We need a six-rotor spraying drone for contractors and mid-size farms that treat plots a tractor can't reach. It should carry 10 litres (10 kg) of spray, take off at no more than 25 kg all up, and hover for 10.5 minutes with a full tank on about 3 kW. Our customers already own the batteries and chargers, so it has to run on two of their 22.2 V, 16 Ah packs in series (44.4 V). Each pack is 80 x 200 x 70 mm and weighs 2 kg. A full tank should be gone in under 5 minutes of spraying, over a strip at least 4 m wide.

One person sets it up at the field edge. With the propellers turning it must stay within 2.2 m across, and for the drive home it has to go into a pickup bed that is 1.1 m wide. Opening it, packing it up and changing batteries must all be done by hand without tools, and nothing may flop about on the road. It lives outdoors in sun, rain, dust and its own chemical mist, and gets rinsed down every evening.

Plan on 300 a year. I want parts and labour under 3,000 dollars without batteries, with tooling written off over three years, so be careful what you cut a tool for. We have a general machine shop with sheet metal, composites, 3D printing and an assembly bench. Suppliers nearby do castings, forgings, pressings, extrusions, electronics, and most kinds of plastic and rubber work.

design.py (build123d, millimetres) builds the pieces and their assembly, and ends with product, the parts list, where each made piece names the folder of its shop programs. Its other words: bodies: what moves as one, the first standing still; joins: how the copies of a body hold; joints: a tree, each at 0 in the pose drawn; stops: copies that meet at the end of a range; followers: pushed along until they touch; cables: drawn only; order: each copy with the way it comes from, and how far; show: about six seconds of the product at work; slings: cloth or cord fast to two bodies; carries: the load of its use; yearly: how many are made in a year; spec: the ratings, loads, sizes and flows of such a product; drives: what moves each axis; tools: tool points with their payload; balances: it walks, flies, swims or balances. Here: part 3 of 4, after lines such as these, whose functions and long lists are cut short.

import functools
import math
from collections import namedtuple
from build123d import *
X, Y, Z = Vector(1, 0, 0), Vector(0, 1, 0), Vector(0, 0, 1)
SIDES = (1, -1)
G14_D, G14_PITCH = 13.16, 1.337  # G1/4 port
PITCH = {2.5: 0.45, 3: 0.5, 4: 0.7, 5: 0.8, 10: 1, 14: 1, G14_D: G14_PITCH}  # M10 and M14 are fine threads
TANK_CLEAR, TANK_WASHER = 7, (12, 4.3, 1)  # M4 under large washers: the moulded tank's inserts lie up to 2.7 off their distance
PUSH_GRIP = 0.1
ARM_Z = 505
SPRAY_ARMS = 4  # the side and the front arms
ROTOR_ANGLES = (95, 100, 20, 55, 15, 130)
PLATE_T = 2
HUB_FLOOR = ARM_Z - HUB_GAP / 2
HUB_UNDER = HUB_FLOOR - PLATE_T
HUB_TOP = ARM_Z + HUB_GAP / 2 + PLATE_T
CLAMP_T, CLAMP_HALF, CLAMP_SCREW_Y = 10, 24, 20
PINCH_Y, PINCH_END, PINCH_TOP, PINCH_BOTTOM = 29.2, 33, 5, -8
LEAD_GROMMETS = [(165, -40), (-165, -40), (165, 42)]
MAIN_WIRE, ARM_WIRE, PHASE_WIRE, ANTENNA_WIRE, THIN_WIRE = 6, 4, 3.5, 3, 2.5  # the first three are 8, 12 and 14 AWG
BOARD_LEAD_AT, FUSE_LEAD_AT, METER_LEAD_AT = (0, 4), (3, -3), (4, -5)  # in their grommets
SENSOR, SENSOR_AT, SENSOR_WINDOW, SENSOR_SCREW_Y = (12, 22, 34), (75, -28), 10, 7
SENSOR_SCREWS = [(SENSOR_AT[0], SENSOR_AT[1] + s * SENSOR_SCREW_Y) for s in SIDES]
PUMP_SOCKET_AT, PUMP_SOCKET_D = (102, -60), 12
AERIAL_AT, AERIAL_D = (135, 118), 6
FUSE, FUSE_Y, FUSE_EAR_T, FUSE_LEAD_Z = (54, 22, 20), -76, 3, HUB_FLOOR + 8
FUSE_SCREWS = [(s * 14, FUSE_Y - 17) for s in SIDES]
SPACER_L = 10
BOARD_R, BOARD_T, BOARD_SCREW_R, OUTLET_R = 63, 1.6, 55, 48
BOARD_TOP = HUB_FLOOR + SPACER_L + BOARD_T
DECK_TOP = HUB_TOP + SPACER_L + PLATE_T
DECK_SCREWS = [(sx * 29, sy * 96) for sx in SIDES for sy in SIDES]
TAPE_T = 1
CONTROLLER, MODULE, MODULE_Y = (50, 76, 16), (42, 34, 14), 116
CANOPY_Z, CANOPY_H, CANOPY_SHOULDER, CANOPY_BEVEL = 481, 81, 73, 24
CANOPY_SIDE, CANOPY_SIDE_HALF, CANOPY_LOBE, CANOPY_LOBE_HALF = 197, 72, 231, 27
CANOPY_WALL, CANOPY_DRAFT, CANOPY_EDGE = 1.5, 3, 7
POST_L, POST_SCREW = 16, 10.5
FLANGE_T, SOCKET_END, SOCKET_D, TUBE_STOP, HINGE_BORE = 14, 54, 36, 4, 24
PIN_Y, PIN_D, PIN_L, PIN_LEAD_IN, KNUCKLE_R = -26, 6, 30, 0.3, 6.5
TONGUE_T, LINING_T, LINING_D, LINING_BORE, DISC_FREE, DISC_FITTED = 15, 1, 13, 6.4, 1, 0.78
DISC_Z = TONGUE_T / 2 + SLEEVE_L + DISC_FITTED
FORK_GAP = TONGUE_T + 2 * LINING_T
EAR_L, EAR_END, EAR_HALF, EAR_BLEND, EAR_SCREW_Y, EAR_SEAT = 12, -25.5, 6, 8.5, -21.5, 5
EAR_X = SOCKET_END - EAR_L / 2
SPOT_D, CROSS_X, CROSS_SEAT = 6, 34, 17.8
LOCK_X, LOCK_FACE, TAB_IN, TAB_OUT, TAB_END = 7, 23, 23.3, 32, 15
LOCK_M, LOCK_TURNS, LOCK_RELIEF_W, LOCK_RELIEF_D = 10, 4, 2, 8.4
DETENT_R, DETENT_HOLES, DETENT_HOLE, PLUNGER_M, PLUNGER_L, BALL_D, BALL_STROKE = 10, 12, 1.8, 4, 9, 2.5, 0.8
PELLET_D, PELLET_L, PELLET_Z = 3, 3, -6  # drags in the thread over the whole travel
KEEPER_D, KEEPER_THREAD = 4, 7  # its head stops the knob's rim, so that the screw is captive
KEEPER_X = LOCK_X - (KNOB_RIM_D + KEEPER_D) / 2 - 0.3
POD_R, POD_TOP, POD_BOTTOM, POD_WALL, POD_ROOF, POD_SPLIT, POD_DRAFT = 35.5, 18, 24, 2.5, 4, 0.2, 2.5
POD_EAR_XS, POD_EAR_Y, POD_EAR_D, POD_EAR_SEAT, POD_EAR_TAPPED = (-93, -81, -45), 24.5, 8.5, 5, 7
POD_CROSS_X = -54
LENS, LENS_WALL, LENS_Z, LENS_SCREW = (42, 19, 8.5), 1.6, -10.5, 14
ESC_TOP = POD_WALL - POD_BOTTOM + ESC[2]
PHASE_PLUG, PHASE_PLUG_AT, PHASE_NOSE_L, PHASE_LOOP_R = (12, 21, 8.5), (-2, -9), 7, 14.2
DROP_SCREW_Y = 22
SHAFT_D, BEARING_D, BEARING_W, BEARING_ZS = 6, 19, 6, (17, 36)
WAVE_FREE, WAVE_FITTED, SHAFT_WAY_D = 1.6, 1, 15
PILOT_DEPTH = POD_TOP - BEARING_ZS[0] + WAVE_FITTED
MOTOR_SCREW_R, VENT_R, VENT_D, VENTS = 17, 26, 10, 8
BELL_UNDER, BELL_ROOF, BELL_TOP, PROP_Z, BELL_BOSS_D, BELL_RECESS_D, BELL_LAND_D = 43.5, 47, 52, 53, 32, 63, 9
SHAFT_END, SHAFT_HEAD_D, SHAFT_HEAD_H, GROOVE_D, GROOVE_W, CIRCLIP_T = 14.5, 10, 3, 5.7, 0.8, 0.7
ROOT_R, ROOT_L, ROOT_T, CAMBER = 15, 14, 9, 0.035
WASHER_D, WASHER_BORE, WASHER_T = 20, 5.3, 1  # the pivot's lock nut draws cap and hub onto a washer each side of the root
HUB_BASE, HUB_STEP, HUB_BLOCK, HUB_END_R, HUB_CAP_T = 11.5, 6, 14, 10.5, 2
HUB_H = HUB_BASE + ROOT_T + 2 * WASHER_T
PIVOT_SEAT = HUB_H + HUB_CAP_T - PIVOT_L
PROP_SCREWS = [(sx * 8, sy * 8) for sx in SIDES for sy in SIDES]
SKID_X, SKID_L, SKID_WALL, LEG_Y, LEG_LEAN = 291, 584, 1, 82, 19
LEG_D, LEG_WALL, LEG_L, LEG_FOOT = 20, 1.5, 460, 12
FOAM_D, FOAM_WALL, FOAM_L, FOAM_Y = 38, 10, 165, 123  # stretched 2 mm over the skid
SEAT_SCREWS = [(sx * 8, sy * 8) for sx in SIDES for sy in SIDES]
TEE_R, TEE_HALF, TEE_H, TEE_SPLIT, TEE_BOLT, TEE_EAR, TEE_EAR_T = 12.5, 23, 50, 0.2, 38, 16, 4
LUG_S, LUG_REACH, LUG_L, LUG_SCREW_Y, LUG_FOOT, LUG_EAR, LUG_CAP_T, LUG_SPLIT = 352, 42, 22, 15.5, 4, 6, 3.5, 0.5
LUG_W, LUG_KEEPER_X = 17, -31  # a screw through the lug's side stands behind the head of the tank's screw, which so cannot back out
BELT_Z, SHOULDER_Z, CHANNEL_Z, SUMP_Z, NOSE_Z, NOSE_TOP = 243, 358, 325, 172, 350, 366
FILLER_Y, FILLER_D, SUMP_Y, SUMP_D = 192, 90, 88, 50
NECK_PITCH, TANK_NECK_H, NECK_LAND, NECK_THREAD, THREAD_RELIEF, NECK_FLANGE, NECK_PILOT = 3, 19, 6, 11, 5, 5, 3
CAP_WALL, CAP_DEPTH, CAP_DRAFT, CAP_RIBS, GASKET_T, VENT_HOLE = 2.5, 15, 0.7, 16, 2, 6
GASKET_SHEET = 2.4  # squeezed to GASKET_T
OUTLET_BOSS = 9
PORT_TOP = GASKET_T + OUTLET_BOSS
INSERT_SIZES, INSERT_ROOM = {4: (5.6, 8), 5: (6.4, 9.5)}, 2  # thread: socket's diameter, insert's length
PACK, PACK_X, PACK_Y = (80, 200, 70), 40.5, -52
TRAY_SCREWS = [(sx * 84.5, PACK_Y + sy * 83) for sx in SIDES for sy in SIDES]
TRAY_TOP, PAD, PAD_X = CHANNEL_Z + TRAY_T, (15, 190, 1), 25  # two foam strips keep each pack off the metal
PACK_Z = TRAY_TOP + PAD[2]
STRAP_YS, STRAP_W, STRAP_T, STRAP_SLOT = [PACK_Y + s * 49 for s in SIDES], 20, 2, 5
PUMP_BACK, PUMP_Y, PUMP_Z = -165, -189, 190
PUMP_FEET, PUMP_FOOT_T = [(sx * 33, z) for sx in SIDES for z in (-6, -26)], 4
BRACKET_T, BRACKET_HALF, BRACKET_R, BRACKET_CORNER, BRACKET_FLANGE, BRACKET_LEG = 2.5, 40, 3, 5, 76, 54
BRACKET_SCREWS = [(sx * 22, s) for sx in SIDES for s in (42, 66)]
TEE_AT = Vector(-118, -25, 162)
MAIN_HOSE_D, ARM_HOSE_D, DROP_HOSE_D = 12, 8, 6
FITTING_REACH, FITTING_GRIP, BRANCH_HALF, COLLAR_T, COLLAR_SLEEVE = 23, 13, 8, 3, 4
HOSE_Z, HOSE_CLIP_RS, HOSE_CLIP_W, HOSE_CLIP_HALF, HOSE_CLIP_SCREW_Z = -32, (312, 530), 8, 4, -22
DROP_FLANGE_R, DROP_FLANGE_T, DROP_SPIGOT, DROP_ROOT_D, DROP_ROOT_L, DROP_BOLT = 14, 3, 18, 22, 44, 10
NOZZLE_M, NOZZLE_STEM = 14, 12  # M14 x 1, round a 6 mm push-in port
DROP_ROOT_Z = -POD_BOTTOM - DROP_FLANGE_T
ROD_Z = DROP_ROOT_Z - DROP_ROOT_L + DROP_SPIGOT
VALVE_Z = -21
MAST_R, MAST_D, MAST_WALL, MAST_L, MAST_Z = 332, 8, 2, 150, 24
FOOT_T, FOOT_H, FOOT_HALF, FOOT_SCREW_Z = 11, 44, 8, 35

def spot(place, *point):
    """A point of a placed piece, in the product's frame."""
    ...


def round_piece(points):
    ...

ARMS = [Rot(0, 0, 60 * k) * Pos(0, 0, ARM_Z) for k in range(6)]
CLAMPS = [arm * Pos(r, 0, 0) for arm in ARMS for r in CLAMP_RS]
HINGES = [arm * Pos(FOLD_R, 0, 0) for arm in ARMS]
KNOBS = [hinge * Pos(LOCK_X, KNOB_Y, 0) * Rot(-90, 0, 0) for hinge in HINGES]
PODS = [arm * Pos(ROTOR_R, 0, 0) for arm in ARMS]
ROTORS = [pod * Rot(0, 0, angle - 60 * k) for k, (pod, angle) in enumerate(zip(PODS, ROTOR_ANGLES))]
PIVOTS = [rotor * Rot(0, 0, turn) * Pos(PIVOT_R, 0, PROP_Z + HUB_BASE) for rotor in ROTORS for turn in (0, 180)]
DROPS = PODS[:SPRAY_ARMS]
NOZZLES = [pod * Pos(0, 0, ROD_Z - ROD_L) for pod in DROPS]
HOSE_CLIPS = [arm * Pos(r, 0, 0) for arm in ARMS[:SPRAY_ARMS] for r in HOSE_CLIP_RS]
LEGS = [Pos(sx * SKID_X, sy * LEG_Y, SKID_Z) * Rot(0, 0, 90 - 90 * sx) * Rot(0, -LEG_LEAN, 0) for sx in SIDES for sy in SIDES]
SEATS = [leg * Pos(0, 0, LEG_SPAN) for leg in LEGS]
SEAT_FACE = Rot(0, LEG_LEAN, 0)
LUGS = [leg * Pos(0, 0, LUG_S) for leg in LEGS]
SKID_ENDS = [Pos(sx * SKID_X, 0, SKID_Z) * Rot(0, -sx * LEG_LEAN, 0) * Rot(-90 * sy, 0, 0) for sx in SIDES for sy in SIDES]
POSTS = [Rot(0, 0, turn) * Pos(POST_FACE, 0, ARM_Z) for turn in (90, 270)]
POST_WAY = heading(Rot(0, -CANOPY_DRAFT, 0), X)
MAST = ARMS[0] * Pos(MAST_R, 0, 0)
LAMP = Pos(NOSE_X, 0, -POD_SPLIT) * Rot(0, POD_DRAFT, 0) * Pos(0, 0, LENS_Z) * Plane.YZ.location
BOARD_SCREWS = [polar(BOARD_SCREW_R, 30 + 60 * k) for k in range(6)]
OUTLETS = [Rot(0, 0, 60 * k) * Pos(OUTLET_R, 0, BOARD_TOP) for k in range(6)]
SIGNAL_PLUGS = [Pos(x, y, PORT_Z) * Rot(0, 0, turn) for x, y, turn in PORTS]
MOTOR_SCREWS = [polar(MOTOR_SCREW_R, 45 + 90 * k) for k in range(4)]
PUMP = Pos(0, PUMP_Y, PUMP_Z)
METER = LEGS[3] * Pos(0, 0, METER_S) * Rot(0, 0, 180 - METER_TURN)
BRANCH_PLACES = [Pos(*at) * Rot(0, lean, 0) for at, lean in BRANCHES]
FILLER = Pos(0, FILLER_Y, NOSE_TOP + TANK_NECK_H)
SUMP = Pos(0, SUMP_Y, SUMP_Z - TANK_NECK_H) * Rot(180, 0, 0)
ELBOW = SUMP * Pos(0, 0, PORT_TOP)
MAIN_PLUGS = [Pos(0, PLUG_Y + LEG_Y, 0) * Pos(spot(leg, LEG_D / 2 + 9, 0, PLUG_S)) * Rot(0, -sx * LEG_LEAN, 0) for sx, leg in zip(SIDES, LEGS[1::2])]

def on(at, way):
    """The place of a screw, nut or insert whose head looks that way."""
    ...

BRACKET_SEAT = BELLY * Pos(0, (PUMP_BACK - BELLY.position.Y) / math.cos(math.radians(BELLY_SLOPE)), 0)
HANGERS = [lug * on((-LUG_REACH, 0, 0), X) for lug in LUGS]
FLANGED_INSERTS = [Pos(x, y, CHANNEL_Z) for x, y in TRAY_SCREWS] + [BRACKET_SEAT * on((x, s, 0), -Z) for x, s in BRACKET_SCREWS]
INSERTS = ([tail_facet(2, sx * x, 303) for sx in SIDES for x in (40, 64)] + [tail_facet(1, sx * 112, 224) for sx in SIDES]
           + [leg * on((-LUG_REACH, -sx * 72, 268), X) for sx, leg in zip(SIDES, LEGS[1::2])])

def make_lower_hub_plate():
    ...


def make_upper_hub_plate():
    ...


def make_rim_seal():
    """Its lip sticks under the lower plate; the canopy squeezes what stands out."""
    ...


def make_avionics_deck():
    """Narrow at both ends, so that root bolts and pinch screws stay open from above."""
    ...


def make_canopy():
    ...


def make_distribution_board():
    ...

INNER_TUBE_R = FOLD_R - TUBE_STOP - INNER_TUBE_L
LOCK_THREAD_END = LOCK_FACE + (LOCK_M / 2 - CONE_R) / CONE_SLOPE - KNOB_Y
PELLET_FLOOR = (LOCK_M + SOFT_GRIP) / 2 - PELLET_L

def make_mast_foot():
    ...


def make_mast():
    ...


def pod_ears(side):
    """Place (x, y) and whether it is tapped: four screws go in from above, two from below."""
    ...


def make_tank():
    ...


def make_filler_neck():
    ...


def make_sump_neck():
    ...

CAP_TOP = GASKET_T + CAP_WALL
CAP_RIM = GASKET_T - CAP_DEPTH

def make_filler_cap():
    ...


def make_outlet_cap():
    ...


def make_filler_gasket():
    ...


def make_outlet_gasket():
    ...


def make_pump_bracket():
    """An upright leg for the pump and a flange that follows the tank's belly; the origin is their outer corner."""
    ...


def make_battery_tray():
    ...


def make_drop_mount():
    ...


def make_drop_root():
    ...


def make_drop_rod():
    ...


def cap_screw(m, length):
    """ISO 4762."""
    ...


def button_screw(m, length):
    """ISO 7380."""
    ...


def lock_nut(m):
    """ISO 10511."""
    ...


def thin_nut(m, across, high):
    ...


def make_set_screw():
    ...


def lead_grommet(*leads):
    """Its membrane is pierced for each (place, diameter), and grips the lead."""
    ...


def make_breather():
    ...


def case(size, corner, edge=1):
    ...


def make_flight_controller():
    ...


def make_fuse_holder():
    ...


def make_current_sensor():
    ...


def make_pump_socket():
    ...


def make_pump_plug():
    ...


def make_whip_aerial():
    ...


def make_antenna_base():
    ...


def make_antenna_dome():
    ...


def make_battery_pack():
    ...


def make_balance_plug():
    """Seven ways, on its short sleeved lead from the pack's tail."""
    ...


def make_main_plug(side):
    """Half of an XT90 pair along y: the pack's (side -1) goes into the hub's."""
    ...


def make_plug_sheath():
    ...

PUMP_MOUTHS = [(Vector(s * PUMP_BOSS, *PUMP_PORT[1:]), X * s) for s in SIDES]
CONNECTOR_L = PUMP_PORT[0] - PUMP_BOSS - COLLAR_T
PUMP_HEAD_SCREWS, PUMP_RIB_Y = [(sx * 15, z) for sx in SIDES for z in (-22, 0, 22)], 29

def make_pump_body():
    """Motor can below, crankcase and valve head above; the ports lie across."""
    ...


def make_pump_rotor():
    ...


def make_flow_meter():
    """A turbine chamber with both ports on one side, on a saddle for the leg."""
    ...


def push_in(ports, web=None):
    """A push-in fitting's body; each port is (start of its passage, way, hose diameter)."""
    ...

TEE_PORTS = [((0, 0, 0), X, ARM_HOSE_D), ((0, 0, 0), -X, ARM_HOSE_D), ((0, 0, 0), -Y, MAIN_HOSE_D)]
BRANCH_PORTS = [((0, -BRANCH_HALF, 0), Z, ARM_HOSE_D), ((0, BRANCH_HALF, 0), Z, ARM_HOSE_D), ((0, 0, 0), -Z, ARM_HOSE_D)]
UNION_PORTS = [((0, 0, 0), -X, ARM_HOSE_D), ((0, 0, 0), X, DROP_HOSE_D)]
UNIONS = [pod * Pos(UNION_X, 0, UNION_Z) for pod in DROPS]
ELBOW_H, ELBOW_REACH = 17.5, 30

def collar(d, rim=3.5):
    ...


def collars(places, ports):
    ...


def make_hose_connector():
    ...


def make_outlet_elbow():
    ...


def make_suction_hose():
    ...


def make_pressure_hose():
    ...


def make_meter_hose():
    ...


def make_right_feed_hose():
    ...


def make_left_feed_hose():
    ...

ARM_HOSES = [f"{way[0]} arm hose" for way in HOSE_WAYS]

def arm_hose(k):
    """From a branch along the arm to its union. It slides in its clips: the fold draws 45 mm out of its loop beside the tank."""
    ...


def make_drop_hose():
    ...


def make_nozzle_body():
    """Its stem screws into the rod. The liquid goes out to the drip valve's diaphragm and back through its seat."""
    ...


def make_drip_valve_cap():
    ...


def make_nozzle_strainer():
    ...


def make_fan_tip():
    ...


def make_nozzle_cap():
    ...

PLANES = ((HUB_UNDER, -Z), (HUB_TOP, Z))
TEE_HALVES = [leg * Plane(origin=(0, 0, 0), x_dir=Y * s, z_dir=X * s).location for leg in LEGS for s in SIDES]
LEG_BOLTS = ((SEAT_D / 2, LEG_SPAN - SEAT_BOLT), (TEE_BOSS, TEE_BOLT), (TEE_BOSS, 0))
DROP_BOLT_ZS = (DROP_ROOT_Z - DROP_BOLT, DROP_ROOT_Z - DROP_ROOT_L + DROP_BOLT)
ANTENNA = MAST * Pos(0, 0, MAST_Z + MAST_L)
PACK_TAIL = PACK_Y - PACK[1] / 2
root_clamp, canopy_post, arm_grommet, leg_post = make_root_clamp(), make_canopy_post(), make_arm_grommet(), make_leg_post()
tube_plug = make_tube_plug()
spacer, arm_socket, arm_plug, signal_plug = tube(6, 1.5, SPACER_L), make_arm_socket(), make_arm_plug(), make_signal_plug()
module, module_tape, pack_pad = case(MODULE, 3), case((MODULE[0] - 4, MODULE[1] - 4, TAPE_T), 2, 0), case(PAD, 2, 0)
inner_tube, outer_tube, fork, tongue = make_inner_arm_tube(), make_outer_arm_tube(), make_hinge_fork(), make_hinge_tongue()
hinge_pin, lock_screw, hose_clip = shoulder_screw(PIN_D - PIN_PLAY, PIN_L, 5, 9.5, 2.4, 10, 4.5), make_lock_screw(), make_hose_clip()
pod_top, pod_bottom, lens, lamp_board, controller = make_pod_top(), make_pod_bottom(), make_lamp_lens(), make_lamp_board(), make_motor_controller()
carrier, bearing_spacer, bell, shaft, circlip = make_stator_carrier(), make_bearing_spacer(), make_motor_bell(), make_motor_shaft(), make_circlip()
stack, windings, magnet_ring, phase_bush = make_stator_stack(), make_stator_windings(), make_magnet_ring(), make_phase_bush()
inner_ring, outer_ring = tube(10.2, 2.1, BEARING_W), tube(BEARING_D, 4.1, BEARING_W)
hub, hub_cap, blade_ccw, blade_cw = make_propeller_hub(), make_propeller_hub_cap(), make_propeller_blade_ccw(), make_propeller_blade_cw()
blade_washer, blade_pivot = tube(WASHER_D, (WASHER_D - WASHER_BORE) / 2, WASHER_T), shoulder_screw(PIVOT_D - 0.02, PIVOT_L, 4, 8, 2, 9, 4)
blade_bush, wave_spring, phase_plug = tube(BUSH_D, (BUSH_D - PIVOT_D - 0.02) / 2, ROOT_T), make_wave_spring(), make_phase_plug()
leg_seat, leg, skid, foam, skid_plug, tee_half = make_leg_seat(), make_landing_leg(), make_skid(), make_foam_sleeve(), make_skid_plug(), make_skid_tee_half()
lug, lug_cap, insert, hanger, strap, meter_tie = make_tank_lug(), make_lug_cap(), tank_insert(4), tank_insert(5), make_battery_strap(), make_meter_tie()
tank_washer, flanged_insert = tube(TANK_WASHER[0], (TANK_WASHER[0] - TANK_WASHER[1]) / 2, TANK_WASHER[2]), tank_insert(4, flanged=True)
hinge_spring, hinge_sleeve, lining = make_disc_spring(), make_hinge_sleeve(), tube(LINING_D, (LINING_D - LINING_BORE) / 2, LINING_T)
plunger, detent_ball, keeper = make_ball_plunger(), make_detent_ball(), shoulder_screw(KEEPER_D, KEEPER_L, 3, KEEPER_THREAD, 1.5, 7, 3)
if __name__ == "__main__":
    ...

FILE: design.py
    pellet = round_piece([(0, 0), ((PELLET_D + PUSH_GRIP) / 2, 0), ((PELLET_D + PUSH_GRIP) / 2, PELLET_L, 0.5), (0, PELLET_L)])
    pack, balance_plug, pack_plug, hub_plug, sheath = make_battery_pack(), make_balance_plug(), make_main_plug(-1), make_main_plug(1), make_plug_sheath()
    main_collar, arm_collar, drop_collar, set_screw = collar(MAIN_HOSE_D), collar(ARM_HOSE_D), collar(DROP_HOSE_D), make_set_screw()
    drop_mount, drop_root, drop_rod, drop_hose, nozzle_collar = make_drop_mount(), make_drop_root(), make_drop_rod(), make_drop_hose(), collar(DROP_HOSE_D, 2.5)
    connector, union, branch = make_hose_connector(), push_in(UNION_PORTS), push_in(BRANCH_PORTS, web=((0, -BRANCH_HALF - 7, 0), Y))
    nozzle, valve_cap, strainer, fan_tip, nozzle_cap = make_nozzle_body(), make_drip_valve_cap(), make_nozzle_strainer(), make_fan_tip(), make_nozzle_cap()

    assembly = Compound(children=[
        Pos(0, 0, HUB_UNDER) * make_lower_hub_plate(),  # Lower hub plate-1
        Pos(0, 0, HUB_TOP - PLATE_T) * make_upper_hub_plate(),  # Upper hub plate-1
        *[at * root_clamp for at in CLAMPS],  # Root clamp
        *[at * on((0, s * CLAMP_SCREW_Y, z - ARM_Z), way) * cap_screw(3, 10) for z, way in PLANES for at in CLAMPS for s in SIDES],  # Plate screw
        *[at * Pos(0, PINCH_Y, PINCH_TOP) * cap_screw(3, 12) for at in CLAMPS + [MAST]],  # Pinch screw
        *[at * Pos(0, 0, HUB_TOP - ARM_Z) * cap_screw(5, 55) for at in CLAMPS[::2]],  # Root bolt
        *[at * on((0, 0, HUB_UNDER - ARM_Z), -Z) * lock_nut(5) for at in CLAMPS[::2]],  # Root nut
        *[at * canopy_post for at in POSTS],  # Canopy post
        *[at * on((-POST_SCREW, 0, z - ARM_Z), way) * cap_screw(3, 10) for z, way in PLANES for at in POSTS],  # Post screw
        Pos(0, 0, CANOPY_Z) * make_canopy(),  # Canopy-1
        *[at * on(POST_WAY * CANOPY_WALL, POST_WAY) * button_screw(3, 8) for at in POSTS],  # Canopy screw
        *[at * Pos(CANOPY_LOBE, 0, 0) * Rot(0, 90, 0) * arm_grommet for at in ARMS],  # Arm grommet
        Pos(0, 0, HUB_FLOOR) * make_rim_seal(),  # Rim seal-1
        Pos(*LEAD_GROMMETS[0], HUB_FLOOR) * lead_grommet((BOARD_LEAD_AT, MAIN_WIRE), (FUSE_LEAD_AT, MAIN_WIRE)),  # Right lead grommet-1
        Pos(*LEAD_GROMMETS[1], HUB_FLOOR) * lead_grommet((BOARD_LEAD_AT, MAIN_WIRE), ((-FUSE_LEAD_AT[0], FUSE_LEAD_AT[1]), MAIN_WIRE), (METER_LEAD_AT, THIN_WIRE)),  # Left lead grommet-1
        Pos(*LEAD_GROMMETS[2], HUB_FLOOR) * lead_grommet(((0, 0), ANTENNA_WIRE)),  # Antenna lead grommet-1

        Pos(0, 0, BOARD_TOP - BOARD_T) * make_distribution_board(),  # Distribution board-1
        *[Pos(x, y, HUB_FLOOR) * spacer for x, y in BOARD_SCREWS],  # Board spacer
        *[on((x, y, z), way) * cap_screw(3, 6) for z, way in (PLANES[0], (BOARD_TOP, Z)) for x, y in BOARD_SCREWS],  # Board screw
        *[at * arm_socket for at in OUTLETS],  # Arm socket
        *[at * arm_plug for at in OUTLETS],  # Arm plug
        Pos(0, FUSE_Y, HUB_FLOOR) * make_fuse_holder(),  # Fuse holder-1
        *[on((x, y, HUB_UNDER), -Z) * cap_screw(3, 10) for x, y in FUSE_SCREWS],  # Holder screw
        *[Pos(x, y, HUB_FLOOR + FUSE_EAR_T) * lock_nut(3) for x, y in FUSE_SCREWS],  # Holder nut
        Pos(*SENSOR_AT, HUB_FLOOR) * make_current_sensor(),  # Current sensor-1
        *[on((x, y, HUB_UNDER), -Z) * cap_screw(3, 6) for x, y in SENSOR_SCREWS],  # Sensor screw
        Pos(0, 0, DECK_TOP - PLATE_T) * make_avionics_deck(),  # Avionics deck-1
        *[Pos(x, y, HUB_TOP) * spacer for x, y in DECK_SCREWS],  # Deck spacer
        *[on((x, y, z), way) * cap_screw(3, 6) for z, way in ((HUB_TOP - PLATE_T, -Z), (DECK_TOP, Z)) for x, y in DECK_SCREWS],  # Deck screw
        Pos(0, 0, DECK_TOP) * case((CONTROLLER[0] - 4, CONTROLLER[1] - 4, TAPE_T), 2, 0),  # Controller tape-1
        Pos(0, 0, DECK_TOP + TAPE_T) * make_flight_controller(),  # Flight controller-1
        *[at * signal_plug for at in SIGNAL_PLUGS],  # Signal plug
        *[Pos(0, s * MODULE_Y, DECK_TOP) * module_tape for s in SIDES],  # Module tape
        Pos(0, MODULE_Y, DECK_TOP + TAPE_T) * module,  # Receiver-1
        Pos(0, -MODULE_Y, DECK_TOP + TAPE_T) * module,  # Power module-1
        Pos(*AERIAL_AT, HUB_UNDER) * make_whip_aerial(),  # Whip aerial-1
        Pos(*AERIAL_AT, HUB_FLOOR) * thin_nut(AERIAL_D, 10, 3.2),  # Aerial nut-1
        Pos(*PUMP_SOCKET_AT, HUB_UNDER) * make_pump_socket(),  # Pump socket-1
        Pos(*PUMP_SOCKET_AT, HUB_FLOOR) * thin_nut(PUMP_SOCKET_D, 16, 3),  # Socket nut-1
        Pos(*PUMP_SOCKET_AT, HUB_UNDER) * make_pump_plug(),  # Pump plug-1
        MAST * make_mast_foot(),  # Mast foot-1
        MAST * Pos(0, 0, MAST_Z) * make_mast(),  # Mast-1
        ANTENNA * make_antenna_base(),  # Antenna base-1
        ANTENNA * make_antenna_dome(),  # Antenna dome-1
        *[at * on((0, -MAST_D / 2 - 4, z), -Y) * set_screw for at, z in ((MAST, FOOT_SCREW_Z), (ANTENNA, -8))],  # Mast set screw

        *[at * Pos(INNER_TUBE_R, 0, 0) * inner_tube for at in ARMS],  # Inner arm tube
        *[at * Pos(INNER_TUBE_R, 0, 0) * Rot(0, 90, 0) * tube_plug for at in ARMS],  # Tube plug
        *[at * Pos(TUBE_STOP, 0, 0) * outer_tube for at in HINGES],  # Outer arm tube
        *[at * fork for at in HINGES],  # Hinge fork
        *[at * tongue for at in HINGES],  # Hinge tongue
        *[at * Pos(s * EAR_X, EAR_SCREW_Y, EAR_SEAT) * cap_screw(3, 12) for s in (-1, 1) for at in HINGES],  # Socket screw
        *[at * Pos(s * CROSS_X, 0, CROSS_SEAT) * button_screw(3, 4) for s in (-1, 1) for at in HINGES],  # Cross screw
        *[at * Pos(POD_CROSS_X, 0, POD_TOP) * button_screw(3, 4) for at in PODS],  # Cross screw
        *[at * Pos(0, PIN_Y, DISC_Z + DISC_FITTED - PIN_L) * hinge_pin for at in HINGES],  # Hinge pin
        *[at * on((0, PIN_Y, -PIN_L / 2), -Z) * lock_nut(5) for at in HINGES],  # Hinge nut
        *[at * lock_screw for at in KNOBS],  # Lock screw
        *[at * on((PELLET_FLOOR, 0, PELLET_Z), X) * pellet for at in KNOBS],  # Friction pellet
        *[at * on((LOCK_X - DETENT_R, TAB_OUT, 0), Y) * plunger for at in HINGES],  # Ball plunger
        *[at * on((LOCK_X - DETENT_R, TAB_OUT, 0), Y) * detent_ball for at in HINGES],  # Detent ball
        *[at * on((KEEPER_X, TAB_OUT, 0), Y) * keeper for at in HINGES],  # Keeper screw
        *[at * on((0, PIN_Y, DISC_Z), Z * s) * hinge_spring for at in HINGES for s in SIDES],  # Hinge spring
        *[at * Pos(0, PIN_Y, TONGUE_T / 2) * hinge_sleeve for at in HINGES],  # Hinge sleeve
        *[at * Pos(0, PIN_Y, -FORK_GAP / 2) * lining for at in HINGES],  # Hinge lining
        *[at * hose_clip for at in HOSE_CLIPS],  # Hose clip
        *[at * on((0, -HOSE_CLIP_HALF, HOSE_CLIP_SCREW_Z), -Y) * cap_screw(3, 14) for at in HOSE_CLIPS],  # Clip screw
        *[at * on((0, HOSE_CLIP_HALF, HOSE_CLIP_SCREW_Z), Y) * lock_nut(3) for at in HOSE_CLIPS],  # Clip nut

        *[at * pod_top for at in PODS],  # Pod top
        *[at * pod_bottom for at in PODS],  # Pod bottom
        *[at * on((x, y, s * POD_EAR_SEAT), Z * s) * cap_screw(3, 12) for at in PODS for s in SIDES for x, y, tapped in pod_ears(s) if not tapped],  # Pod screw
        *[at * Pos(0, 0, POD_WALL - POD_BOTTOM) * controller for at in PODS],  # Motor controller
        *[at * Pos(*PHASE_PLUG_AT, ESC_TOP) * phase_plug for at in PODS],  # Phase plug
        *[at * LAMP * lamp_board for at in PODS],  # Lamp board
        *[at * LAMP * lens for at in PODS[:SPRAY_ARMS]],  # Green lens
        *[at * LAMP * lens for at in PODS[SPRAY_ARMS:]],  # Red lens
        *[at * LAMP * Pos(s * LENS_SCREW, 0, LENS[2]) * button_screw(2.5, 12) for at in PODS for s in SIDES],  # Lens screw
        *[at * carrier for at in PODS],  # Stator carrier
        *[at * on((x, y, POD_TOP - POD_ROOF), -Z) * cap_screw(4, 12) for at in PODS for x, y in MOTOR_SCREWS],  # Motor screw
        *[at * Pos(-VENT_R, 0, POD_TOP - POD_ROOF) * phase_bush for at in PODS],  # Phase grommet
        *[at * stack for at in PODS],  # Motor stator
        *[at * windings for at in PODS],  # Motor windings
        *[at * Pos(0, 0, z) * outer_ring for at in PODS for z in BEARING_ZS],  # Bearing outer ring
        *[at * Pos(0, 0, z) * inner_ring for at in PODS for z in BEARING_ZS],  # Bearing inner ring
        *[at * Pos(0, 0, BEARING_ZS[0] + BEARING_W) * bearing_spacer for at in PODS],  # Bearing spacer
        *[at * Pos(0, 0, POD_TOP - PILOT_DEPTH) * wave_spring for at in PODS],  # Wave spring washer
        *[at * magnet_ring for at in ROTORS],  # Motor rotor ring
        *[at * bell for at in ROTORS],  # Motor bell
        *[at * shaft for at in ROTORS],  # Motor shaft
        *[at * Pos(0, 0, BEARING_ZS[0] - CIRCLIP_T - 0.05) * circlip for at in ROTORS],  # Shaft circlip
        *[at * Pos(0, 0, PROP_Z) * hub for at in ROTORS],  # Propeller hub
        *[at * Pos(0, 0, PROP_Z + HUB_H) * hub_cap for at in ROTORS],  # Propeller hub cap
        *[at * Pos(x, y, PROP_Z + HUB_H + HUB_CAP_T) * cap_screw(3, 30) for at in ROTORS for x, y in PROP_SCREWS],  # Hub screw
        *[at * Pos(0, 0, WASHER_T + ROOT_T / 2) * blade_ccw for k, at in enumerate(PIVOTS) if k % 4 < 2],  # Propeller blade CCW
        *[at * Pos(0, 0, WASHER_T + ROOT_T / 2) * blade_cw for k, at in enumerate(PIVOTS) if k % 4 >= 2],  # Propeller blade CW
        *[at * Pos(0, 0, z) * blade_washer for at in PIVOTS for z in (0, WASHER_T + ROOT_T)],  # Friction washer
        *[at * Pos(0, 0, WASHER_T) * blade_bush for at in PIVOTS],  # Blade bush
        *[at * Pos(0, 0, PIVOT_SEAT - HUB_BASE) * blade_pivot for at in PIVOTS],  # Pivot screw
        *[at * on((0, 0, HUB_STEP - HUB_BASE), -Z) * lock_nut(4) for at in PIVOTS],  # Pivot nut

        *[at * leg_seat for at in SEATS],  # Leg seat
        *[at * SEAT_FACE * Pos(0, 0, PLATE_T) * leg_post for at in SEATS],  # Leg post
        *[at * SEAT_FACE * Pos(x, y, HUB_TOP - HUB_UNDER) * cap_screw(3, 50) for at in SEATS for x, y in SEAT_SCREWS],  # Seat screw
        *[at * Pos(0, 0, LEG_FOOT) * leg for at in LEGS],  # Landing leg
        *[at * on((x, 0, s), X) * cap_screw(3, 35) for x, s in LEG_BOLTS for at in LEGS],  # Leg bolt
        *[at * on((-x, 0, s), -X) * lock_nut(3) for x, s in LEG_BOLTS for at in LEGS],  # Leg nut
        *[at * tee_half for at in TEE_HALVES],  # Skid tee half
        *[at * on((TEE_EAR_T, s * TEE_EAR, TEE_EAR), X) * cap_screw(3, 14) for at in LEGS for s in SIDES],  # Tee screw
        *[at * on((-TEE_EAR_T, s * TEE_EAR, TEE_EAR), -X) * lock_nut(3) for at in LEGS for s in SIDES],  # Tee lock nut
        *[at * Pos(0, 0, -SKID_L / 2) * skid for at in SKID_ENDS[::2]],  # Skid
        *[at * Pos(0, 0, FOAM_Y) * foam for at in SKID_ENDS],  # Foam sleeve

        *[at * Pos(0, 0, SKID_L / 2) * skid_plug for at in SKID_ENDS],  # Skid plug

        Pos(0, 0, 0) * make_tank(),  # Tank-1
        FILLER * make_filler_neck(),  # Filler neck-1
        SUMP * make_sump_neck(),  # Sump neck-1
        *[at * hanger for at in HANGERS],  # Hanger insert
        *[at * flanged_insert for at in FLANGED_INSERTS],  # Flanged insert
        *[at * insert for at in INSERTS],  # Tank insert
        *[at * lug for at in LUGS],  # Tank lug
        *[at * on((LUG_FOOT - LUG_REACH, 0, 0), X) * cap_screw(5, 14) for at in LUGS],  # Lug screw
        *[on(spot(at, LUG_KEEPER_X, 0, 0) - Y * (LUG_W / 2), -Y) * button_screw(3, 8) for at in LUGS],  # Lug keeper screw
        *[at * lug_cap for at in LUGS],  # Lug cap
        *[at * on((LUG_CAP_T, s * LUG_SCREW_Y, 0), X) * cap_screw(3, 10) for at in LUGS for s in SIDES],  # Lug cap screw
        FILLER * make_filler_cap(),  # Filler cap-1
        FILLER * Pos(0, 0, GASKET_T - GASKET_SHEET) * make_filler_gasket(),  # Filler gasket-1
        FILLER * Pos(0, 0, CAP_TOP) * make_breather(),  # Breather-1
        SUMP * make_outlet_cap(),  # Outlet cap-1
        SUMP * Pos(0, 0, GASKET_T - GASKET_SHEET) * make_outlet_gasket(),  # Outlet gasket-1
        ELBOW * make_outlet_elbow(),  # Outlet elbow-1
        Pos(0, PACK_Y, CHANNEL_Z) * make_battery_tray(),  # Battery tray-1
        *[Pos(x, y, TRAY_TOP) * tank_washer for x, y in TRAY_SCREWS],  # Tray washer
        *[Pos(x, y, TRAY_TOP + TANK_WASHER[2]) * button_screw(4, 10) for x, y in TRAY_SCREWS],  # Tray screw
        *[Pos(sx * PACK_X + s * PAD_X, PACK_Y, TRAY_TOP) * pack_pad for sx in SIDES for s in SIDES],  # Pack pad
        *[Pos(s * PACK_X, PACK_Y, PACK_Z) * pack for s in SIDES],  # Battery pack
        *[Pos(x, PACK_TAIL, PACK_Z + z) * Rot(0, turn, 0) * balance_plug for x, z, turn in ((27, 56, -12), (-20, 22, 35))],  # Balance plug
        *[Pos(0, y, 0) * strap for y in STRAP_YS],  # Battery strap
        *[at * pack_plug for at in MAIN_PLUGS],  # Pack plug
        *[at * hub_plug for at in MAIN_PLUGS],  # Main plug
        *[at * sheath for at in MAIN_PLUGS],  # Main plug sheath
        *[at * Rot(0, 0, 180) * sheath for at in MAIN_PLUGS],  # Pack plug sheath

        Pos(BRACKET_SEAT.position) * make_pump_bracket(),  # Pump bracket-1
        *[BRACKET_SEAT * on((x, s, -BRACKET_T), -Z) * tank_washer for x, s in BRACKET_SCREWS],  # Bracket washer
        *[BRACKET_SEAT * on((x, s, -BRACKET_T - TANK_WASHER[2]), -Z) * cap_screw(4, 12) for x, s in BRACKET_SCREWS],  # Bracket screw
        PUMP * make_pump_body(),  # Pump-1
        PUMP * make_pump_rotor(),  # Pump rotor-1
        *[PUMP * on((x, -PUMP_RIB_Y, z), -Y) * cap_screw(3, 8) for x, z in PUMP_HEAD_SCREWS],  # Pump head screw
        *[on((x, PUMP_BACK - PUMP_FOOT_T, PUMP_Z + z), -Y) * cap_screw(4, 14) for x, z in PUMP_FEET],  # Pump screw
        *[on((x, PUMP_BACK + BRACKET_T, PUMP_Z + z), Y) * lock_nut(4) for x, z in PUMP_FEET],  # Pump nut
        METER * make_flow_meter(),  # Flow meter-1
        *[METER * Pos(0, 0, s * 24) * meter_tie for s in SIDES],  # Meter tie
        Pos(TEE_AT) * push_in(TEE_PORTS),  # Hose tee-1
        *[at * branch for at in BRANCH_PLACES],  # Hose branch
        *[at * union for at in UNIONS],  # Hose union
        ELBOW * on((ELBOW_REACH - COLLAR_T, 0, ELBOW_H), X) * main_collar,  # Elbow collar-1
        *[PUMP * on(at, way) * connector for at, way in PUMP_MOUTHS],  # Hose connector
        *[PUMP * on(at + way * CONNECTOR_L, way) * main_collar for at, way in PUMP_MOUTHS],  # Connector collar
        *[at * main_collar for at in collars([Pos(TEE_AT)], TEE_PORTS[2:])],  # Tee inlet collar
        *[at * arm_collar for at in collars([Pos(TEE_AT)], TEE_PORTS[:2])],  # Tee outlet collar
        *[at * arm_collar for at in collars(BRANCH_PLACES, BRANCH_PORTS)],  # Branch collar
        *[at * arm_collar for at in collars(UNIONS, UNION_PORTS[:1])],  # Union inlet collar
        *[at * drop_collar for at in collars(UNIONS, UNION_PORTS[1:])],  # Union outlet collar
        Pos(0, 0, 0) * make_suction_hose(),  # Suction hose-1
        Pos(0, 0, 0) * make_pressure_hose(),  # Pressure hose-1
        Pos(0, 0, 0) * make_meter_hose(),  # Meter hose-1
        Pos(0, 0, 0) * make_right_feed_hose(),  # Right feed hose-1
        Pos(0, 0, 0) * make_left_feed_hose(),  # Left feed hose-1
        Pos(0, 0, 0) * arm_hose(0),  # Right arm hose-1
        Pos(0, 0, 0) * arm_hose(1),  # Front right arm hose-1
        Pos(0, 0, 0) * arm_hose(2),  # Front left arm hose-1
        Pos(0, 0, 0) * arm_hose(3),  # Left arm hose-1

        *[at * Pos(0, 0, DROP_ROOT_Z) * drop_mount for at in DROPS],  # Drop mount
        *[at * on((0, s * DROP_SCREW_Y, DROP_ROOT_Z), -Z) * cap_screw(3, 10) for at in DROPS for s in SIDES],  # Drop mount screw
        *[at * Pos(0, 0, DROP_ROOT_Z) * drop_root for at in DROPS],  # Drop root
        *[at * Pos(0, 0, ROD_Z) * drop_rod for at in DROPS],  # Drop rod
        *[at * on((DROP_ROOT_D / 2, 0, z), X) * button_screw(3, 28) for at in DROPS for z in DROP_BOLT_ZS],  # Drop bolt
        *[at * on((-DROP_ROOT_D / 2, 0, z), -X) * lock_nut(3) for at in DROPS for z in DROP_BOLT_ZS],  # Drop nut
        *[at * drop_hose for at in DROPS],  # Drop hose
        *[at * nozzle for at in NOZZLES],  # Nozzle body
        *[at * Pos(0, 0, NOZZLE_STEM) * nozzle_collar for at in NOZZLES],  # Nozzle collar
        *[at * on((-17, 0, VALVE_Z), -X) * valve_cap for at in NOZZLES],  # Drip valve
        *[at * strainer for at in NOZZLES],  # Nozzle strainer
        *[at * fan_tip for at in NOZZLES],  # Nozzle tip
        *[at * nozzle_cap for at in NOZZLES],  # Nozzle cap
    ])


def copies(name, *numbers):
    return [f"{name}-{n}" for n in numbers]


def lot(name, k, each=1):
    """The k-th lot, counted from 0, of a piece's copies."""
    return copies(name, *range(k * each + 1, (k + 1) * each + 1))


def one(name, k):
    return f"{name}-{k + 1}"


def made(name, material, finish, folder=None, **more):
    return {name: {"folder": folder or name.lower().replace(" ", "_"), "material": material, "finish": finish, **more}}


def unit(name, sold_as, material, finish, grams, **more):
    return {name: {"bought": sold_as, "material": material, "finish": finish, "grams": grams, **more}}


def standard(size, *names):
    return {name: {"bought": size, "material": "stainless steel A2", "finish": "stainless steel"} for name in names}


def thread(male, d, pitch, start, end):
    return {"male": male, "d": d, "pitch": pitch, "from": list(start), "to": list(end)}


def along_z(male, d, pitch, z0, z1):
    return [thread(male, d, pitch, (0, 0, z0), (0, 0, z1))]


CARBON = "phenolic laminate"
CARBON_PLATE = "carbon-epoxy plate, T300 3K twill, quasi-isotropic 0/90/+45/-45, 45 GPa, 500 MPa"
CARBON_TUBE = "carbon-epoxy tube, T700 roll-wrapped 0/90 under 3K twill, ground +0/-0.1, 80 GPa, 600 MPa"
FILLED_NYLON = "PA6-GF30"
ALLOY, BLACK, ANODISED = "aluminium 6061-T6", "black plastic", "black anodised"
MOTOR_UNIT = "frameless brushless outrunner motor 6215, 180 KV, 44.4 V, 24 slots, 28 poles, sensorless"
PUMP_UNIT = "diaphragm pump with brushless motor and driver, 44.4 V 60 W, 5 L/min, 4 bar, with built-in bypass relief valve 4.5 bar"
PACK_UNIT = "lithium polymer battery 6S, 22.2 V 16 Ah, 25C"
NOZZLE_UNIT = "flat-fan spray nozzle 110-015 with M14 x 1 stem, 6 mm push-in port, diaphragm drip valve, strainer and bayonet cap"
PLUG_UNIT = "XT90-S anti-spark plug pair with sheaths, 90 A"
ANTENNA_UNIT = "GNSS antenna with compass, 5 V"
PLUNGER_UNIT = "ball plunger M4 x 9, slot, stainless, 4 to 9 N, thread lock"
LARGE_WASHER = ("large washer M4, 4.3 x 12 x 1, ISO 7093", "stainless steel A2", "stainless steel", 0.8)
MEMBRANE_GROMMET = ("push-in membrane grommet with tapered bead, 25 hole, 2 panel", "rubber EPDM", "black rubber", 2.9)
ELBOW_UNIT, TEE_UNIT = "push-in elbow G1/4 with O-ring, 12 mm tube, 10 bar", "push-in tee 8-12-8, 10 bar"
CONNECTOR_UNIT = "push-in connector G1/4 with O-ring, 12 mm tube, 10 bar"
BRANCH_UNIT, UNION_UNIT = "push-in Y branch 8 mm, 10 bar", "push-in union 8 to 6 mm, 10 bar"
HOSE_FINISH, BLUE, MILKY = "#d8d09a plastic", "#2f6fc0 plastic", "#eeeee6 plastic"

pieces = {
    **made("Lower hub plate", CARBON, BLACK, stock=CARBON_PLATE), **made("Upper hub plate", CARBON, BLACK, stock=CARBON_PLATE),
    **made("Avionics deck", CARBON, BLACK, stock=CARBON_PLATE), **made("Leg post", ALLOY, ANODISED),
    **made("Root clamp", ALLOY, ANODISED), **made("Canopy post", ALLOY, ANODISED),
    **made("Canopy", "ASA", "#e6eaf5 plastic"), **made("Arm grommet", "rubber EPDM", "black rubber"),
    **made("Distribution board", "FR4", BLACK), **made("Lamp board", "FR4", "white plastic"),
    **made("Mast foot", ALLOY, ANODISED), **made("Mast", ALLOY, "aluminium"),
    **made("Inner arm tube", CARBON, BLACK, stock=CARBON_TUBE), **made("Outer arm tube", CARBON, BLACK, stock=CARBON_TUBE),
    **made("Hinge fork", ALLOY, ANODISED, threads=[thread(False, LOCK_M, PITCH[LOCK_M], (LOCK_X, TAB_OUT, 0), (LOCK_X, TAB_IN, 0))]),
    **made("Hinge tongue", ALLOY, ANODISED), **made("Hinge sleeve", "stainless steel 303", "stainless steel"),
    **made("Lock screw", "stainless steel 303", "blackened steel", threads=along_z(True, LOCK_M, PITCH[LOCK_M], -LOCK_RELIEF_W, LOCK_THREAD_END)),
    **made("Hose clip", "PA6", BLACK),
    **made("Pod top", "aluminium A380", "black paint"), **made("Pod bottom", "aluminium A380", "black paint"),
    **made("Green lens", "PC", "#35c860 plastic", "lamp_lens"), **made("Red lens", "PC", "#e8281e plastic", "lamp_lens"),
    **made("Stator carrier", ALLOY, ANODISED), **made("Bearing spacer", ALLOY, "aluminium"), **made("Motor bell", ALLOY, ANODISED),
    **made("Motor shaft", "stainless steel 420", "stainless steel"),
    **made("Propeller hub", ALLOY, ANODISED), **made("Propeller hub cap", ALLOY, ANODISED),
    **made("Propeller blade CCW", FILLED_NYLON, BLACK), **made("Propeller blade CW", FILLED_NYLON, BLACK),
    **made("Leg seat", ALLOY, ANODISED), **made("Landing leg", CARBON, BLACK, stock=CARBON_TUBE), **made("Skid", ALLOY, ANODISED),
    **made("Skid tee half", FILLED_NYLON, BLACK), **made("Foam sleeve", "foam", "black rubber"),
    **made("Tank", "HDPE", MILKY),
    **made("Filler neck", "HDPE", MILKY, threads=along_z(True, FILLER_D, NECK_PITCH, 0, -NECK_THREAD)),
    **made("Sump neck", "HDPE", MILKY, threads=along_z(True, SUMP_D, NECK_PITCH, 0, -NECK_THREAD)),
    **made("Tank lug", ALLOY, ANODISED), **made("Lug cap", ALLOY, ANODISED),
    **made("Filler cap", "PP", BLACK, threads=along_z(False, FILLER_D, NECK_PITCH, CAP_RIM, GASKET_T - THREAD_RELIEF)),
    **made("Outlet cap", "PP", BLACK, threads=along_z(False, SUMP_D, NECK_PITCH, CAP_RIM, GASKET_T - THREAD_RELIEF) + along_z(False, G14_D, G14_PITCH, PORT_TOP, GASKET_T)),
    **made("Filler gasket", "rubber EPDM", "black rubber"), **made("Outlet gasket", "rubber EPDM", "black rubber"),
    **made("Battery tray", "aluminium 5052-H32", ANODISED), **made("Pump bracket", "aluminium 5052-H32", ANODISED),
    **made("Drop mount", FILLED_NYLON, BLACK), **made("Drop root", "silicone", "black rubber"), **made("Drop rod", ALLOY, ANODISED),

    **standard("ISO4762 M3x6 thread lock", "Board screw", "Deck screw", "Sensor screw"), **standard("ISO4762 M3x50 thread lock", "Seat screw"),
    **standard("ISO4762 M3x10 thread lock", "Plate screw", "Post screw", "Lug cap screw", "Drop mount screw"),
    **standard("ISO4762 M3x12 thread lock", "Pinch screw", "Socket screw", "Pod screw"), **standard("ISO4762 M3x30 thread lock", "Hub screw"),
    **standard("ISO4762 M4x12 thread lock", "Motor screw", "Bracket screw"), **standard("ISO4762 M5x14 thread lock", "Lug screw"),
    **standard("ISO4026 M3x4 thread lock", "Mast set screw"), **standard("ISO7380 M3x4 thread lock", "Cross screw"), **standard("ISO7380 M4x10 thread lock", "Tray screw"),
    **standard("ISO7380 M2.5x12 nylon patch", "Lens screw"), **standard("ISO7380 M3x8 nylon patch", "Canopy screw", "Lug keeper screw"),  # liquid lock would crack PC and ASA
    **standard("ISO4762 M3x10", "Holder screw"), **standard("ISO4762 M3x14", "Clip screw", "Tee screw"), **standard("ISO4762 M3x35", "Leg bolt"),
    **standard("ISO7380 M3x28", "Drop bolt"), **standard("ISO4762 M4x14", "Pump screw"), **standard("ISO4762 M5x55", "Root bolt"),
    **standard("ISO10511 M3", "Clip nut", "Leg nut", "Tee lock nut", "Drop nut", "Holder nut"), **standard("ISO10511 M4", "Pump nut", "Pivot nut"),
    **standard("ISO7040 M5", "Root nut", "Hinge nut"), **standard("ISO4035 M6x0.75", "Aerial nut"),
    **unit("Tray washer", *LARGE_WASHER), **unit("Bracket washer", *LARGE_WASHER),
    **unit("Friction washer", "large plastic washer M5, 5.3 x 20 x 1, nylon", "nylon", BLACK, 0.33),
    **unit("Blade bush", "sintered bronze bush 5 x 10 x 9", "sintered bronze", "bronze", 3.6),
    **unit("Wave spring washer", f"wave spring washer for bearing 626, 18.6 x 15.3 x 0.25, free height {WAVE_FREE}, 25 N at height {WAVE_FITTED}",
           "stainless spring steel", "stainless steel", 0.17, flexible=True),
    **{f"Bearing {ring} ring": {"bought": "BEARING 626 2RS, stainless", "material": "stainless steel 440C"} for ring in ("outer", "inner")},
    **unit("Hinge pin", "shoulder screw 6 x 30, M5, ISO 7379, 12.9, zinc flake", "alloy steel 12.9", "zinc steel", 10.4, threads=along_z(True, 5, 0.8, -2.4, -9.5)),
    **unit("Hinge spring", "disc spring DIN 2093 A, 12.5 x 6.2 x 0.7, 660 N, greased", "stainless spring steel", "stainless steel", 0.5, flexible=True),
    **unit("Hinge lining", "dry friction washer 6.4 x 13 x 1, friction 0.4", "moulded friction lining", "dark grey plastic", 0.2),
    **unit("Friction pellet", "thread-locking pellet 3 x 3", "polyurethane rubber", "#d8d09a plastic", 0.03),
    **unit("Ball plunger", PLUNGER_UNIT, "stainless steel", "stainless steel", 0.67, threads=along_z(True, PLUNGER_M, PITCH[PLUNGER_M], -PLUNGER_L, 0)),
    **unit("Detent ball", PLUNGER_UNIT, "hardened stainless steel", "stainless steel", 0.06),
    **unit("Keeper screw", "shoulder screw 4 x 6, M3, stainless, thread lock", "stainless steel A2", "stainless steel", 1.7, threads=along_z(True, 3, 0.5, -1.5, -KEEPER_THREAD)),
    **unit("Pivot screw", "shoulder screw 5 x 17, M4, 12.9, zinc flake", "alloy steel 12.9", "zinc steel", 5.1, threads=along_z(True, 4, 0.7, -2, -8)),
    **unit("Shaft circlip", "shaft circlip DIN 471 6 x 0.7, groove 5.7 x 0.8", "stainless spring steel", "stainless steel", 0.14, flexible=True),
    **unit("Socket nut", "panel nut M12 x 1", "brass", "nickel", 2.7, threads=along_z(False, PUMP_SOCKET_D, 1, 0, 3)),
    **unit("Board spacer", "aluminium round spacer M3 x 10, threaded, outside 6", "aluminium", "aluminium", 0.6, threads=along_z(False, 3, 0.5, 0, SPACER_L)),
    **unit("Deck spacer", "aluminium round spacer M3 x 10, threaded, outside 6", "aluminium", "aluminium", 0.6, threads=along_z(False, 3, 0.5, 0, SPACER_L)),
    **unit("Tank insert", "knurled heat-set insert M4 x 8", "brass", "nickel", 1, threads=along_z(False, 4, PITCH[4], 0, -INSERT_SIZES[4][1])),
    **unit("Flanged insert", "knurled heat-set insert M4 x 8, flange 9 x 1", "brass", "nickel", 1.3, threads=along_z(False, 4, PITCH[4], 0, -INSERT_SIZES[4][1])),
    **unit("Hanger insert", "knurled heat-set insert M5 x 9.5", "brass", "nickel", 1.4, threads=along_z(False, 5, PITCH[5], 0, -INSERT_SIZES[5][1])),
    **unit("Right lead grommet", *MEMBRANE_GROMMET), **unit("Left lead grommet", *MEMBRANE_GROMMET), **unit("Antenna lead grommet", *MEMBRANE_GROMMET),
    **unit("Rim seal", "self-adhesive EPDM sponge edge seal 12 x 3, 1400 long", "EPDM foam", "black rubber", 12, flexible=True),
    **unit("Skid plug", "rubber end plug for tube 20 x 1", "rubber EPDM", "black rubber", 2.5),
    **unit("Tube plug", "rubber end plug for tube 30 x 1.5, pierced for three leads", "rubber EPDM", "black rubber", 4),
    **unit("Phase grommet", "sleeve grommet for a 10 mm hole, 8 bore", "silicone", "black rubber", 0.4),
    **unit("Breather", "push-in tank vent valve, 6 mm", "rubber EPDM", "black rubber", 1.3),
    **unit("Meter tie", "cable tie, weatherproof, 4.8 wide", "pa66", BLACK, 1),
    **unit("Battery strap", "hook-and-loop battery strap 20 x 2 x 550", "fabric", "black rubber", 14, flexible=True),

    **unit("Motor stator", MOTOR_UNIT, "laminated silicon steel", "steel", 140), **unit("Motor windings", MOTOR_UNIT, "copper", "copper", 68),
    **unit("Motor rotor ring", MOTOR_UNIT, "steel with neodymium magnets", "black paint", 90),
    **unit("Motor controller", "potted field-oriented motor controller (ESC) 80 A, 44.4 V, MR60 phase socket, 12 V lamp output", "potted electronics", "dark grey plastic", 75),
    **unit("Flight controller", "flight controller with IMU and barometer, 5 V 3 W", "aluminium and electronics", "aluminium", 85),
    **unit("Phase plug", "MR60 keyed plug, 3 poles, 60 A", "PA6 and brass", "#e8a91e plastic", 5),
    **unit("Power module", "power module, 44.4 V to 5 V 3 A, with voltage sensor and input for a current sensor", "aluminium and electronics", "dark grey paint", 35),
    **unit("Current sensor", "potted Hall current sensor 300 A, 10 mm window, 5 V", "PBT and electronics", BLACK, 18,
           threads=[thread(False, 3, 0.5, (0, s * SENSOR_SCREW_Y, 0), (0, s * SENSOR_SCREW_Y, 8)) for s in SIDES]),
    **unit("Receiver", "radio receiver 2.4 GHz, 5 V, aerial socket", "ABS and electronics", BLACK, 22),
    **unit("Controller tape", "double-sided foam tape 46 x 72", "foam", "grey plastic", 1.5),
    **unit("Module tape", "double-sided foam tape 38 x 30", "foam", "grey plastic", 0.5),
    **unit("Pack pad", "self-adhesive EPDM foam strip 15 x 1, 190 long", "EPDM foam", "black rubber", 0.6),
    **unit("Signal plug", "keyed signal plug, 2.54 pitch", "PBT", BLACK, 0.4),
    **unit("Antenna base", ANTENNA_UNIT, "aluminium", "dark grey paint", 20, threads=[thread(False, 3, 0.5, (0, -FOOT_HALF, -8), (0, -MAST_D / 2, -8))]),
    **unit("Antenna dome", ANTENNA_UNIT, "ASA", "white plastic", 30),
    **unit("Whip aerial", "whip aerial 2.4 GHz with bulkhead stud", "TPE", BLACK, 18, threads=along_z(True, AERIAL_D, 0.75, 0, 9)),
    **unit("Fuse holder", "MIDI fuse 150 A 58 V in its holder, M5 studs under a snap-on lid", "PA6-GF30 and copper", BLACK, 35),
    **unit("Arm socket", "XT60 socket, board mount, 60 A", "PA6 and brass", "#e8a91e plastic", 3.5),
    **unit("Arm plug", "XT60 plug, 60 A", "PA6 and brass", "#e8a91e plastic", 3),
    **unit("Pump socket", "keyed panel socket M12, 3 poles, 5 A", "PA6 and brass", "#e8a91e plastic", 6, threads=along_z(True, PUMP_SOCKET_D, 1, 0, 9)),
    **unit("Pump plug", "keyed cable plug M12, 3 poles, 5 A", "PA6 and brass", BLACK, 4),
    **unit("Battery pack", PACK_UNIT, "lithium polymer", "#3a3a3e plastic", 1990), **unit("Balance plug", PACK_UNIT, "PA6", "white plastic", 6),
    **unit("Pack plug", PLUG_UNIT, "PA6 and brass", "#e8a91e plastic", 8), **unit("Main plug", PLUG_UNIT, "PA6 and brass", "#e8a91e plastic", 6),
    **unit("Main plug sheath", PLUG_UNIT, "PA6", BLACK, 3), **unit("Pack plug sheath", PLUG_UNIT, "PA6", BLACK, 3),

    **unit("Pump", PUMP_UNIT, "PA6-GF30 and aluminium", BLACK, 300, threads=[thread(False, 3, 0.5, (x, -PUMP_RIB_Y, z), (x, 10 - PUMP_RIB_Y, z)) for x, z in PUMP_HEAD_SCREWS]
           + [thread(False, G14_D, G14_PITCH, at, at - way * OUTLET_BOSS) for at, way in PUMP_MOUTHS]),
    **unit("Pump rotor", PUMP_UNIT, "steel and magnets", "steel", 80),
    **unit("Pump head screw", PUMP_UNIT, "stainless steel A2", "stainless steel", 0.9, threads=along_z(True, 3, 0.5, 0, -8)),
    **unit("Hose connector", CONNECTOR_UNIT, "PBT", BLACK, 8, threads=along_z(True, G14_D, G14_PITCH, 0, -7)), **unit("Connector collar", CONNECTOR_UNIT, "acetal", BLUE, 0.8),
    **unit("Flow meter", "turbine flow meter, 5 V, 12 mm push-in ports", "acetal", "white plastic", 35),
    **unit("Outlet elbow", ELBOW_UNIT, "PBT", BLACK, 25, threads=along_z(True, G14_D, G14_PITCH, 0, -7)), **unit("Elbow collar", ELBOW_UNIT, "acetal", BLUE, 0.8),
    **unit("Hose tee", TEE_UNIT, "PBT", BLACK, 14), **unit("Tee inlet collar", TEE_UNIT, "acetal", BLUE, 0.8), **unit("Tee outlet collar", TEE_UNIT, "acetal", BLUE, 0.4),
    **unit("Hose branch", BRANCH_UNIT, "PBT", BLACK, 14), **unit("Branch collar", BRANCH_UNIT, "acetal", BLUE, 0.4),
    **unit("Hose union", UNION_UNIT, "PBT", BLACK, 7), **unit("Union inlet collar", UNION_UNIT, "acetal", BLUE, 0.4), **unit("Union outlet collar", UNION_UNIT, "acetal", BLUE, 0.3),
    **unit("Suction hose", "polyurethane hose 12 x 8, 460 long", "TPU", HOSE_FINISH, 35, tube=MAIN_HOSE_D),
    **unit("Pressure hose", "polyurethane hose 12 x 8, 205 long", "TPU", HOSE_FINISH, 16, tube=MAIN_HOSE_D),
    **unit("Meter hose", "polyurethane hose 12 x 8, 190 long", "TPU", HOSE_FINISH, 14, tube=MAIN_HOSE_D),
    **unit("Right feed hose", "polyurethane hose 8 x 5.5, 350 long", "TPU", HOSE_FINISH, 12, tube=ARM_HOSE_D),
    **unit("Left feed hose", "polyurethane hose 8 x 5.5, 100 long", "TPU", HOSE_FINISH, 3, tube=ARM_HOSE_D),
    **unit("Drop hose", "polyurethane hose 6 x 4, 190 long", "TPU", HOSE_FINISH, 3.6, tube=DROP_HOSE_D),
    **{name: {"bought": f"polyurethane hose 8 x 5.5, {length} long", "material": "TPU", "finish": HOSE_FINISH, "grams": grams, "tube": ARM_HOSE_D}
       for name, length, grams in zip(ARM_HOSES, (575, 705, 760, 610), (19, 24, 25, 20))},
    **unit("Nozzle body", NOZZLE_UNIT, "acetal", BLACK, 18, threads=along_z(True, NOZZLE_M, PITCH[NOZZLE_M], 0, NOZZLE_STEM)),
    **unit("Nozzle collar", NOZZLE_UNIT, "acetal", BLUE, 0.3), **unit("Drip valve", NOZZLE_UNIT, "acetal and EPDM", BLACK, 8),
    **unit("Nozzle strainer", NOZZLE_UNIT, "stainless mesh", "stainless steel", 1), **unit("Nozzle tip", NOZZLE_UNIT, "acetal", "#17a86b plastic", 1),
    **unit("Nozzle cap", NOZZLE_UNIT, "acetal", "#17a86b plastic", 7),
}

SENSE = [1 if k % 2 == 0 else -1 for k in range(6)]  # anticlockwise from above on arms 1, 3 and 5
UNLOCKED = 360 * LOCK_TURNS


def lens_of(k):
    return one("Green lens", k) if k < SPRAY_ARMS else one("Red lens", k - SPRAY_ARMS)


def blade_of(k, j):
    return one("Propeller blade CCW" if SENSE[k] > 0 else "Propeller blade CW", k // 2 * 2 + j)


def nozzle_of(k):
    return [one(name, k) for name in ("Nozzle body", "Nozzle collar", "Drip valve", "Nozzle strainer", "Nozzle tip", "Nozzle cap")]


def stowed(k):
    """The hub across its arm, and both blades folded back along it."""
    return {f"rotor {k + 1}": (60 * k + 90 - ROTOR_ANGLES[k] + 180) % 360 - 180, f"blade {k + 1}a": 90, f"blade {k + 1}b": -90}


GROMMETS = [f"{which} lead grommet-1" for which in ("Right", "Left", "Antenna")]
bodies, joints, stops, followers, drives, joins = {"frame": ["Lower hub plate-1"]}, [], [], [], [], []
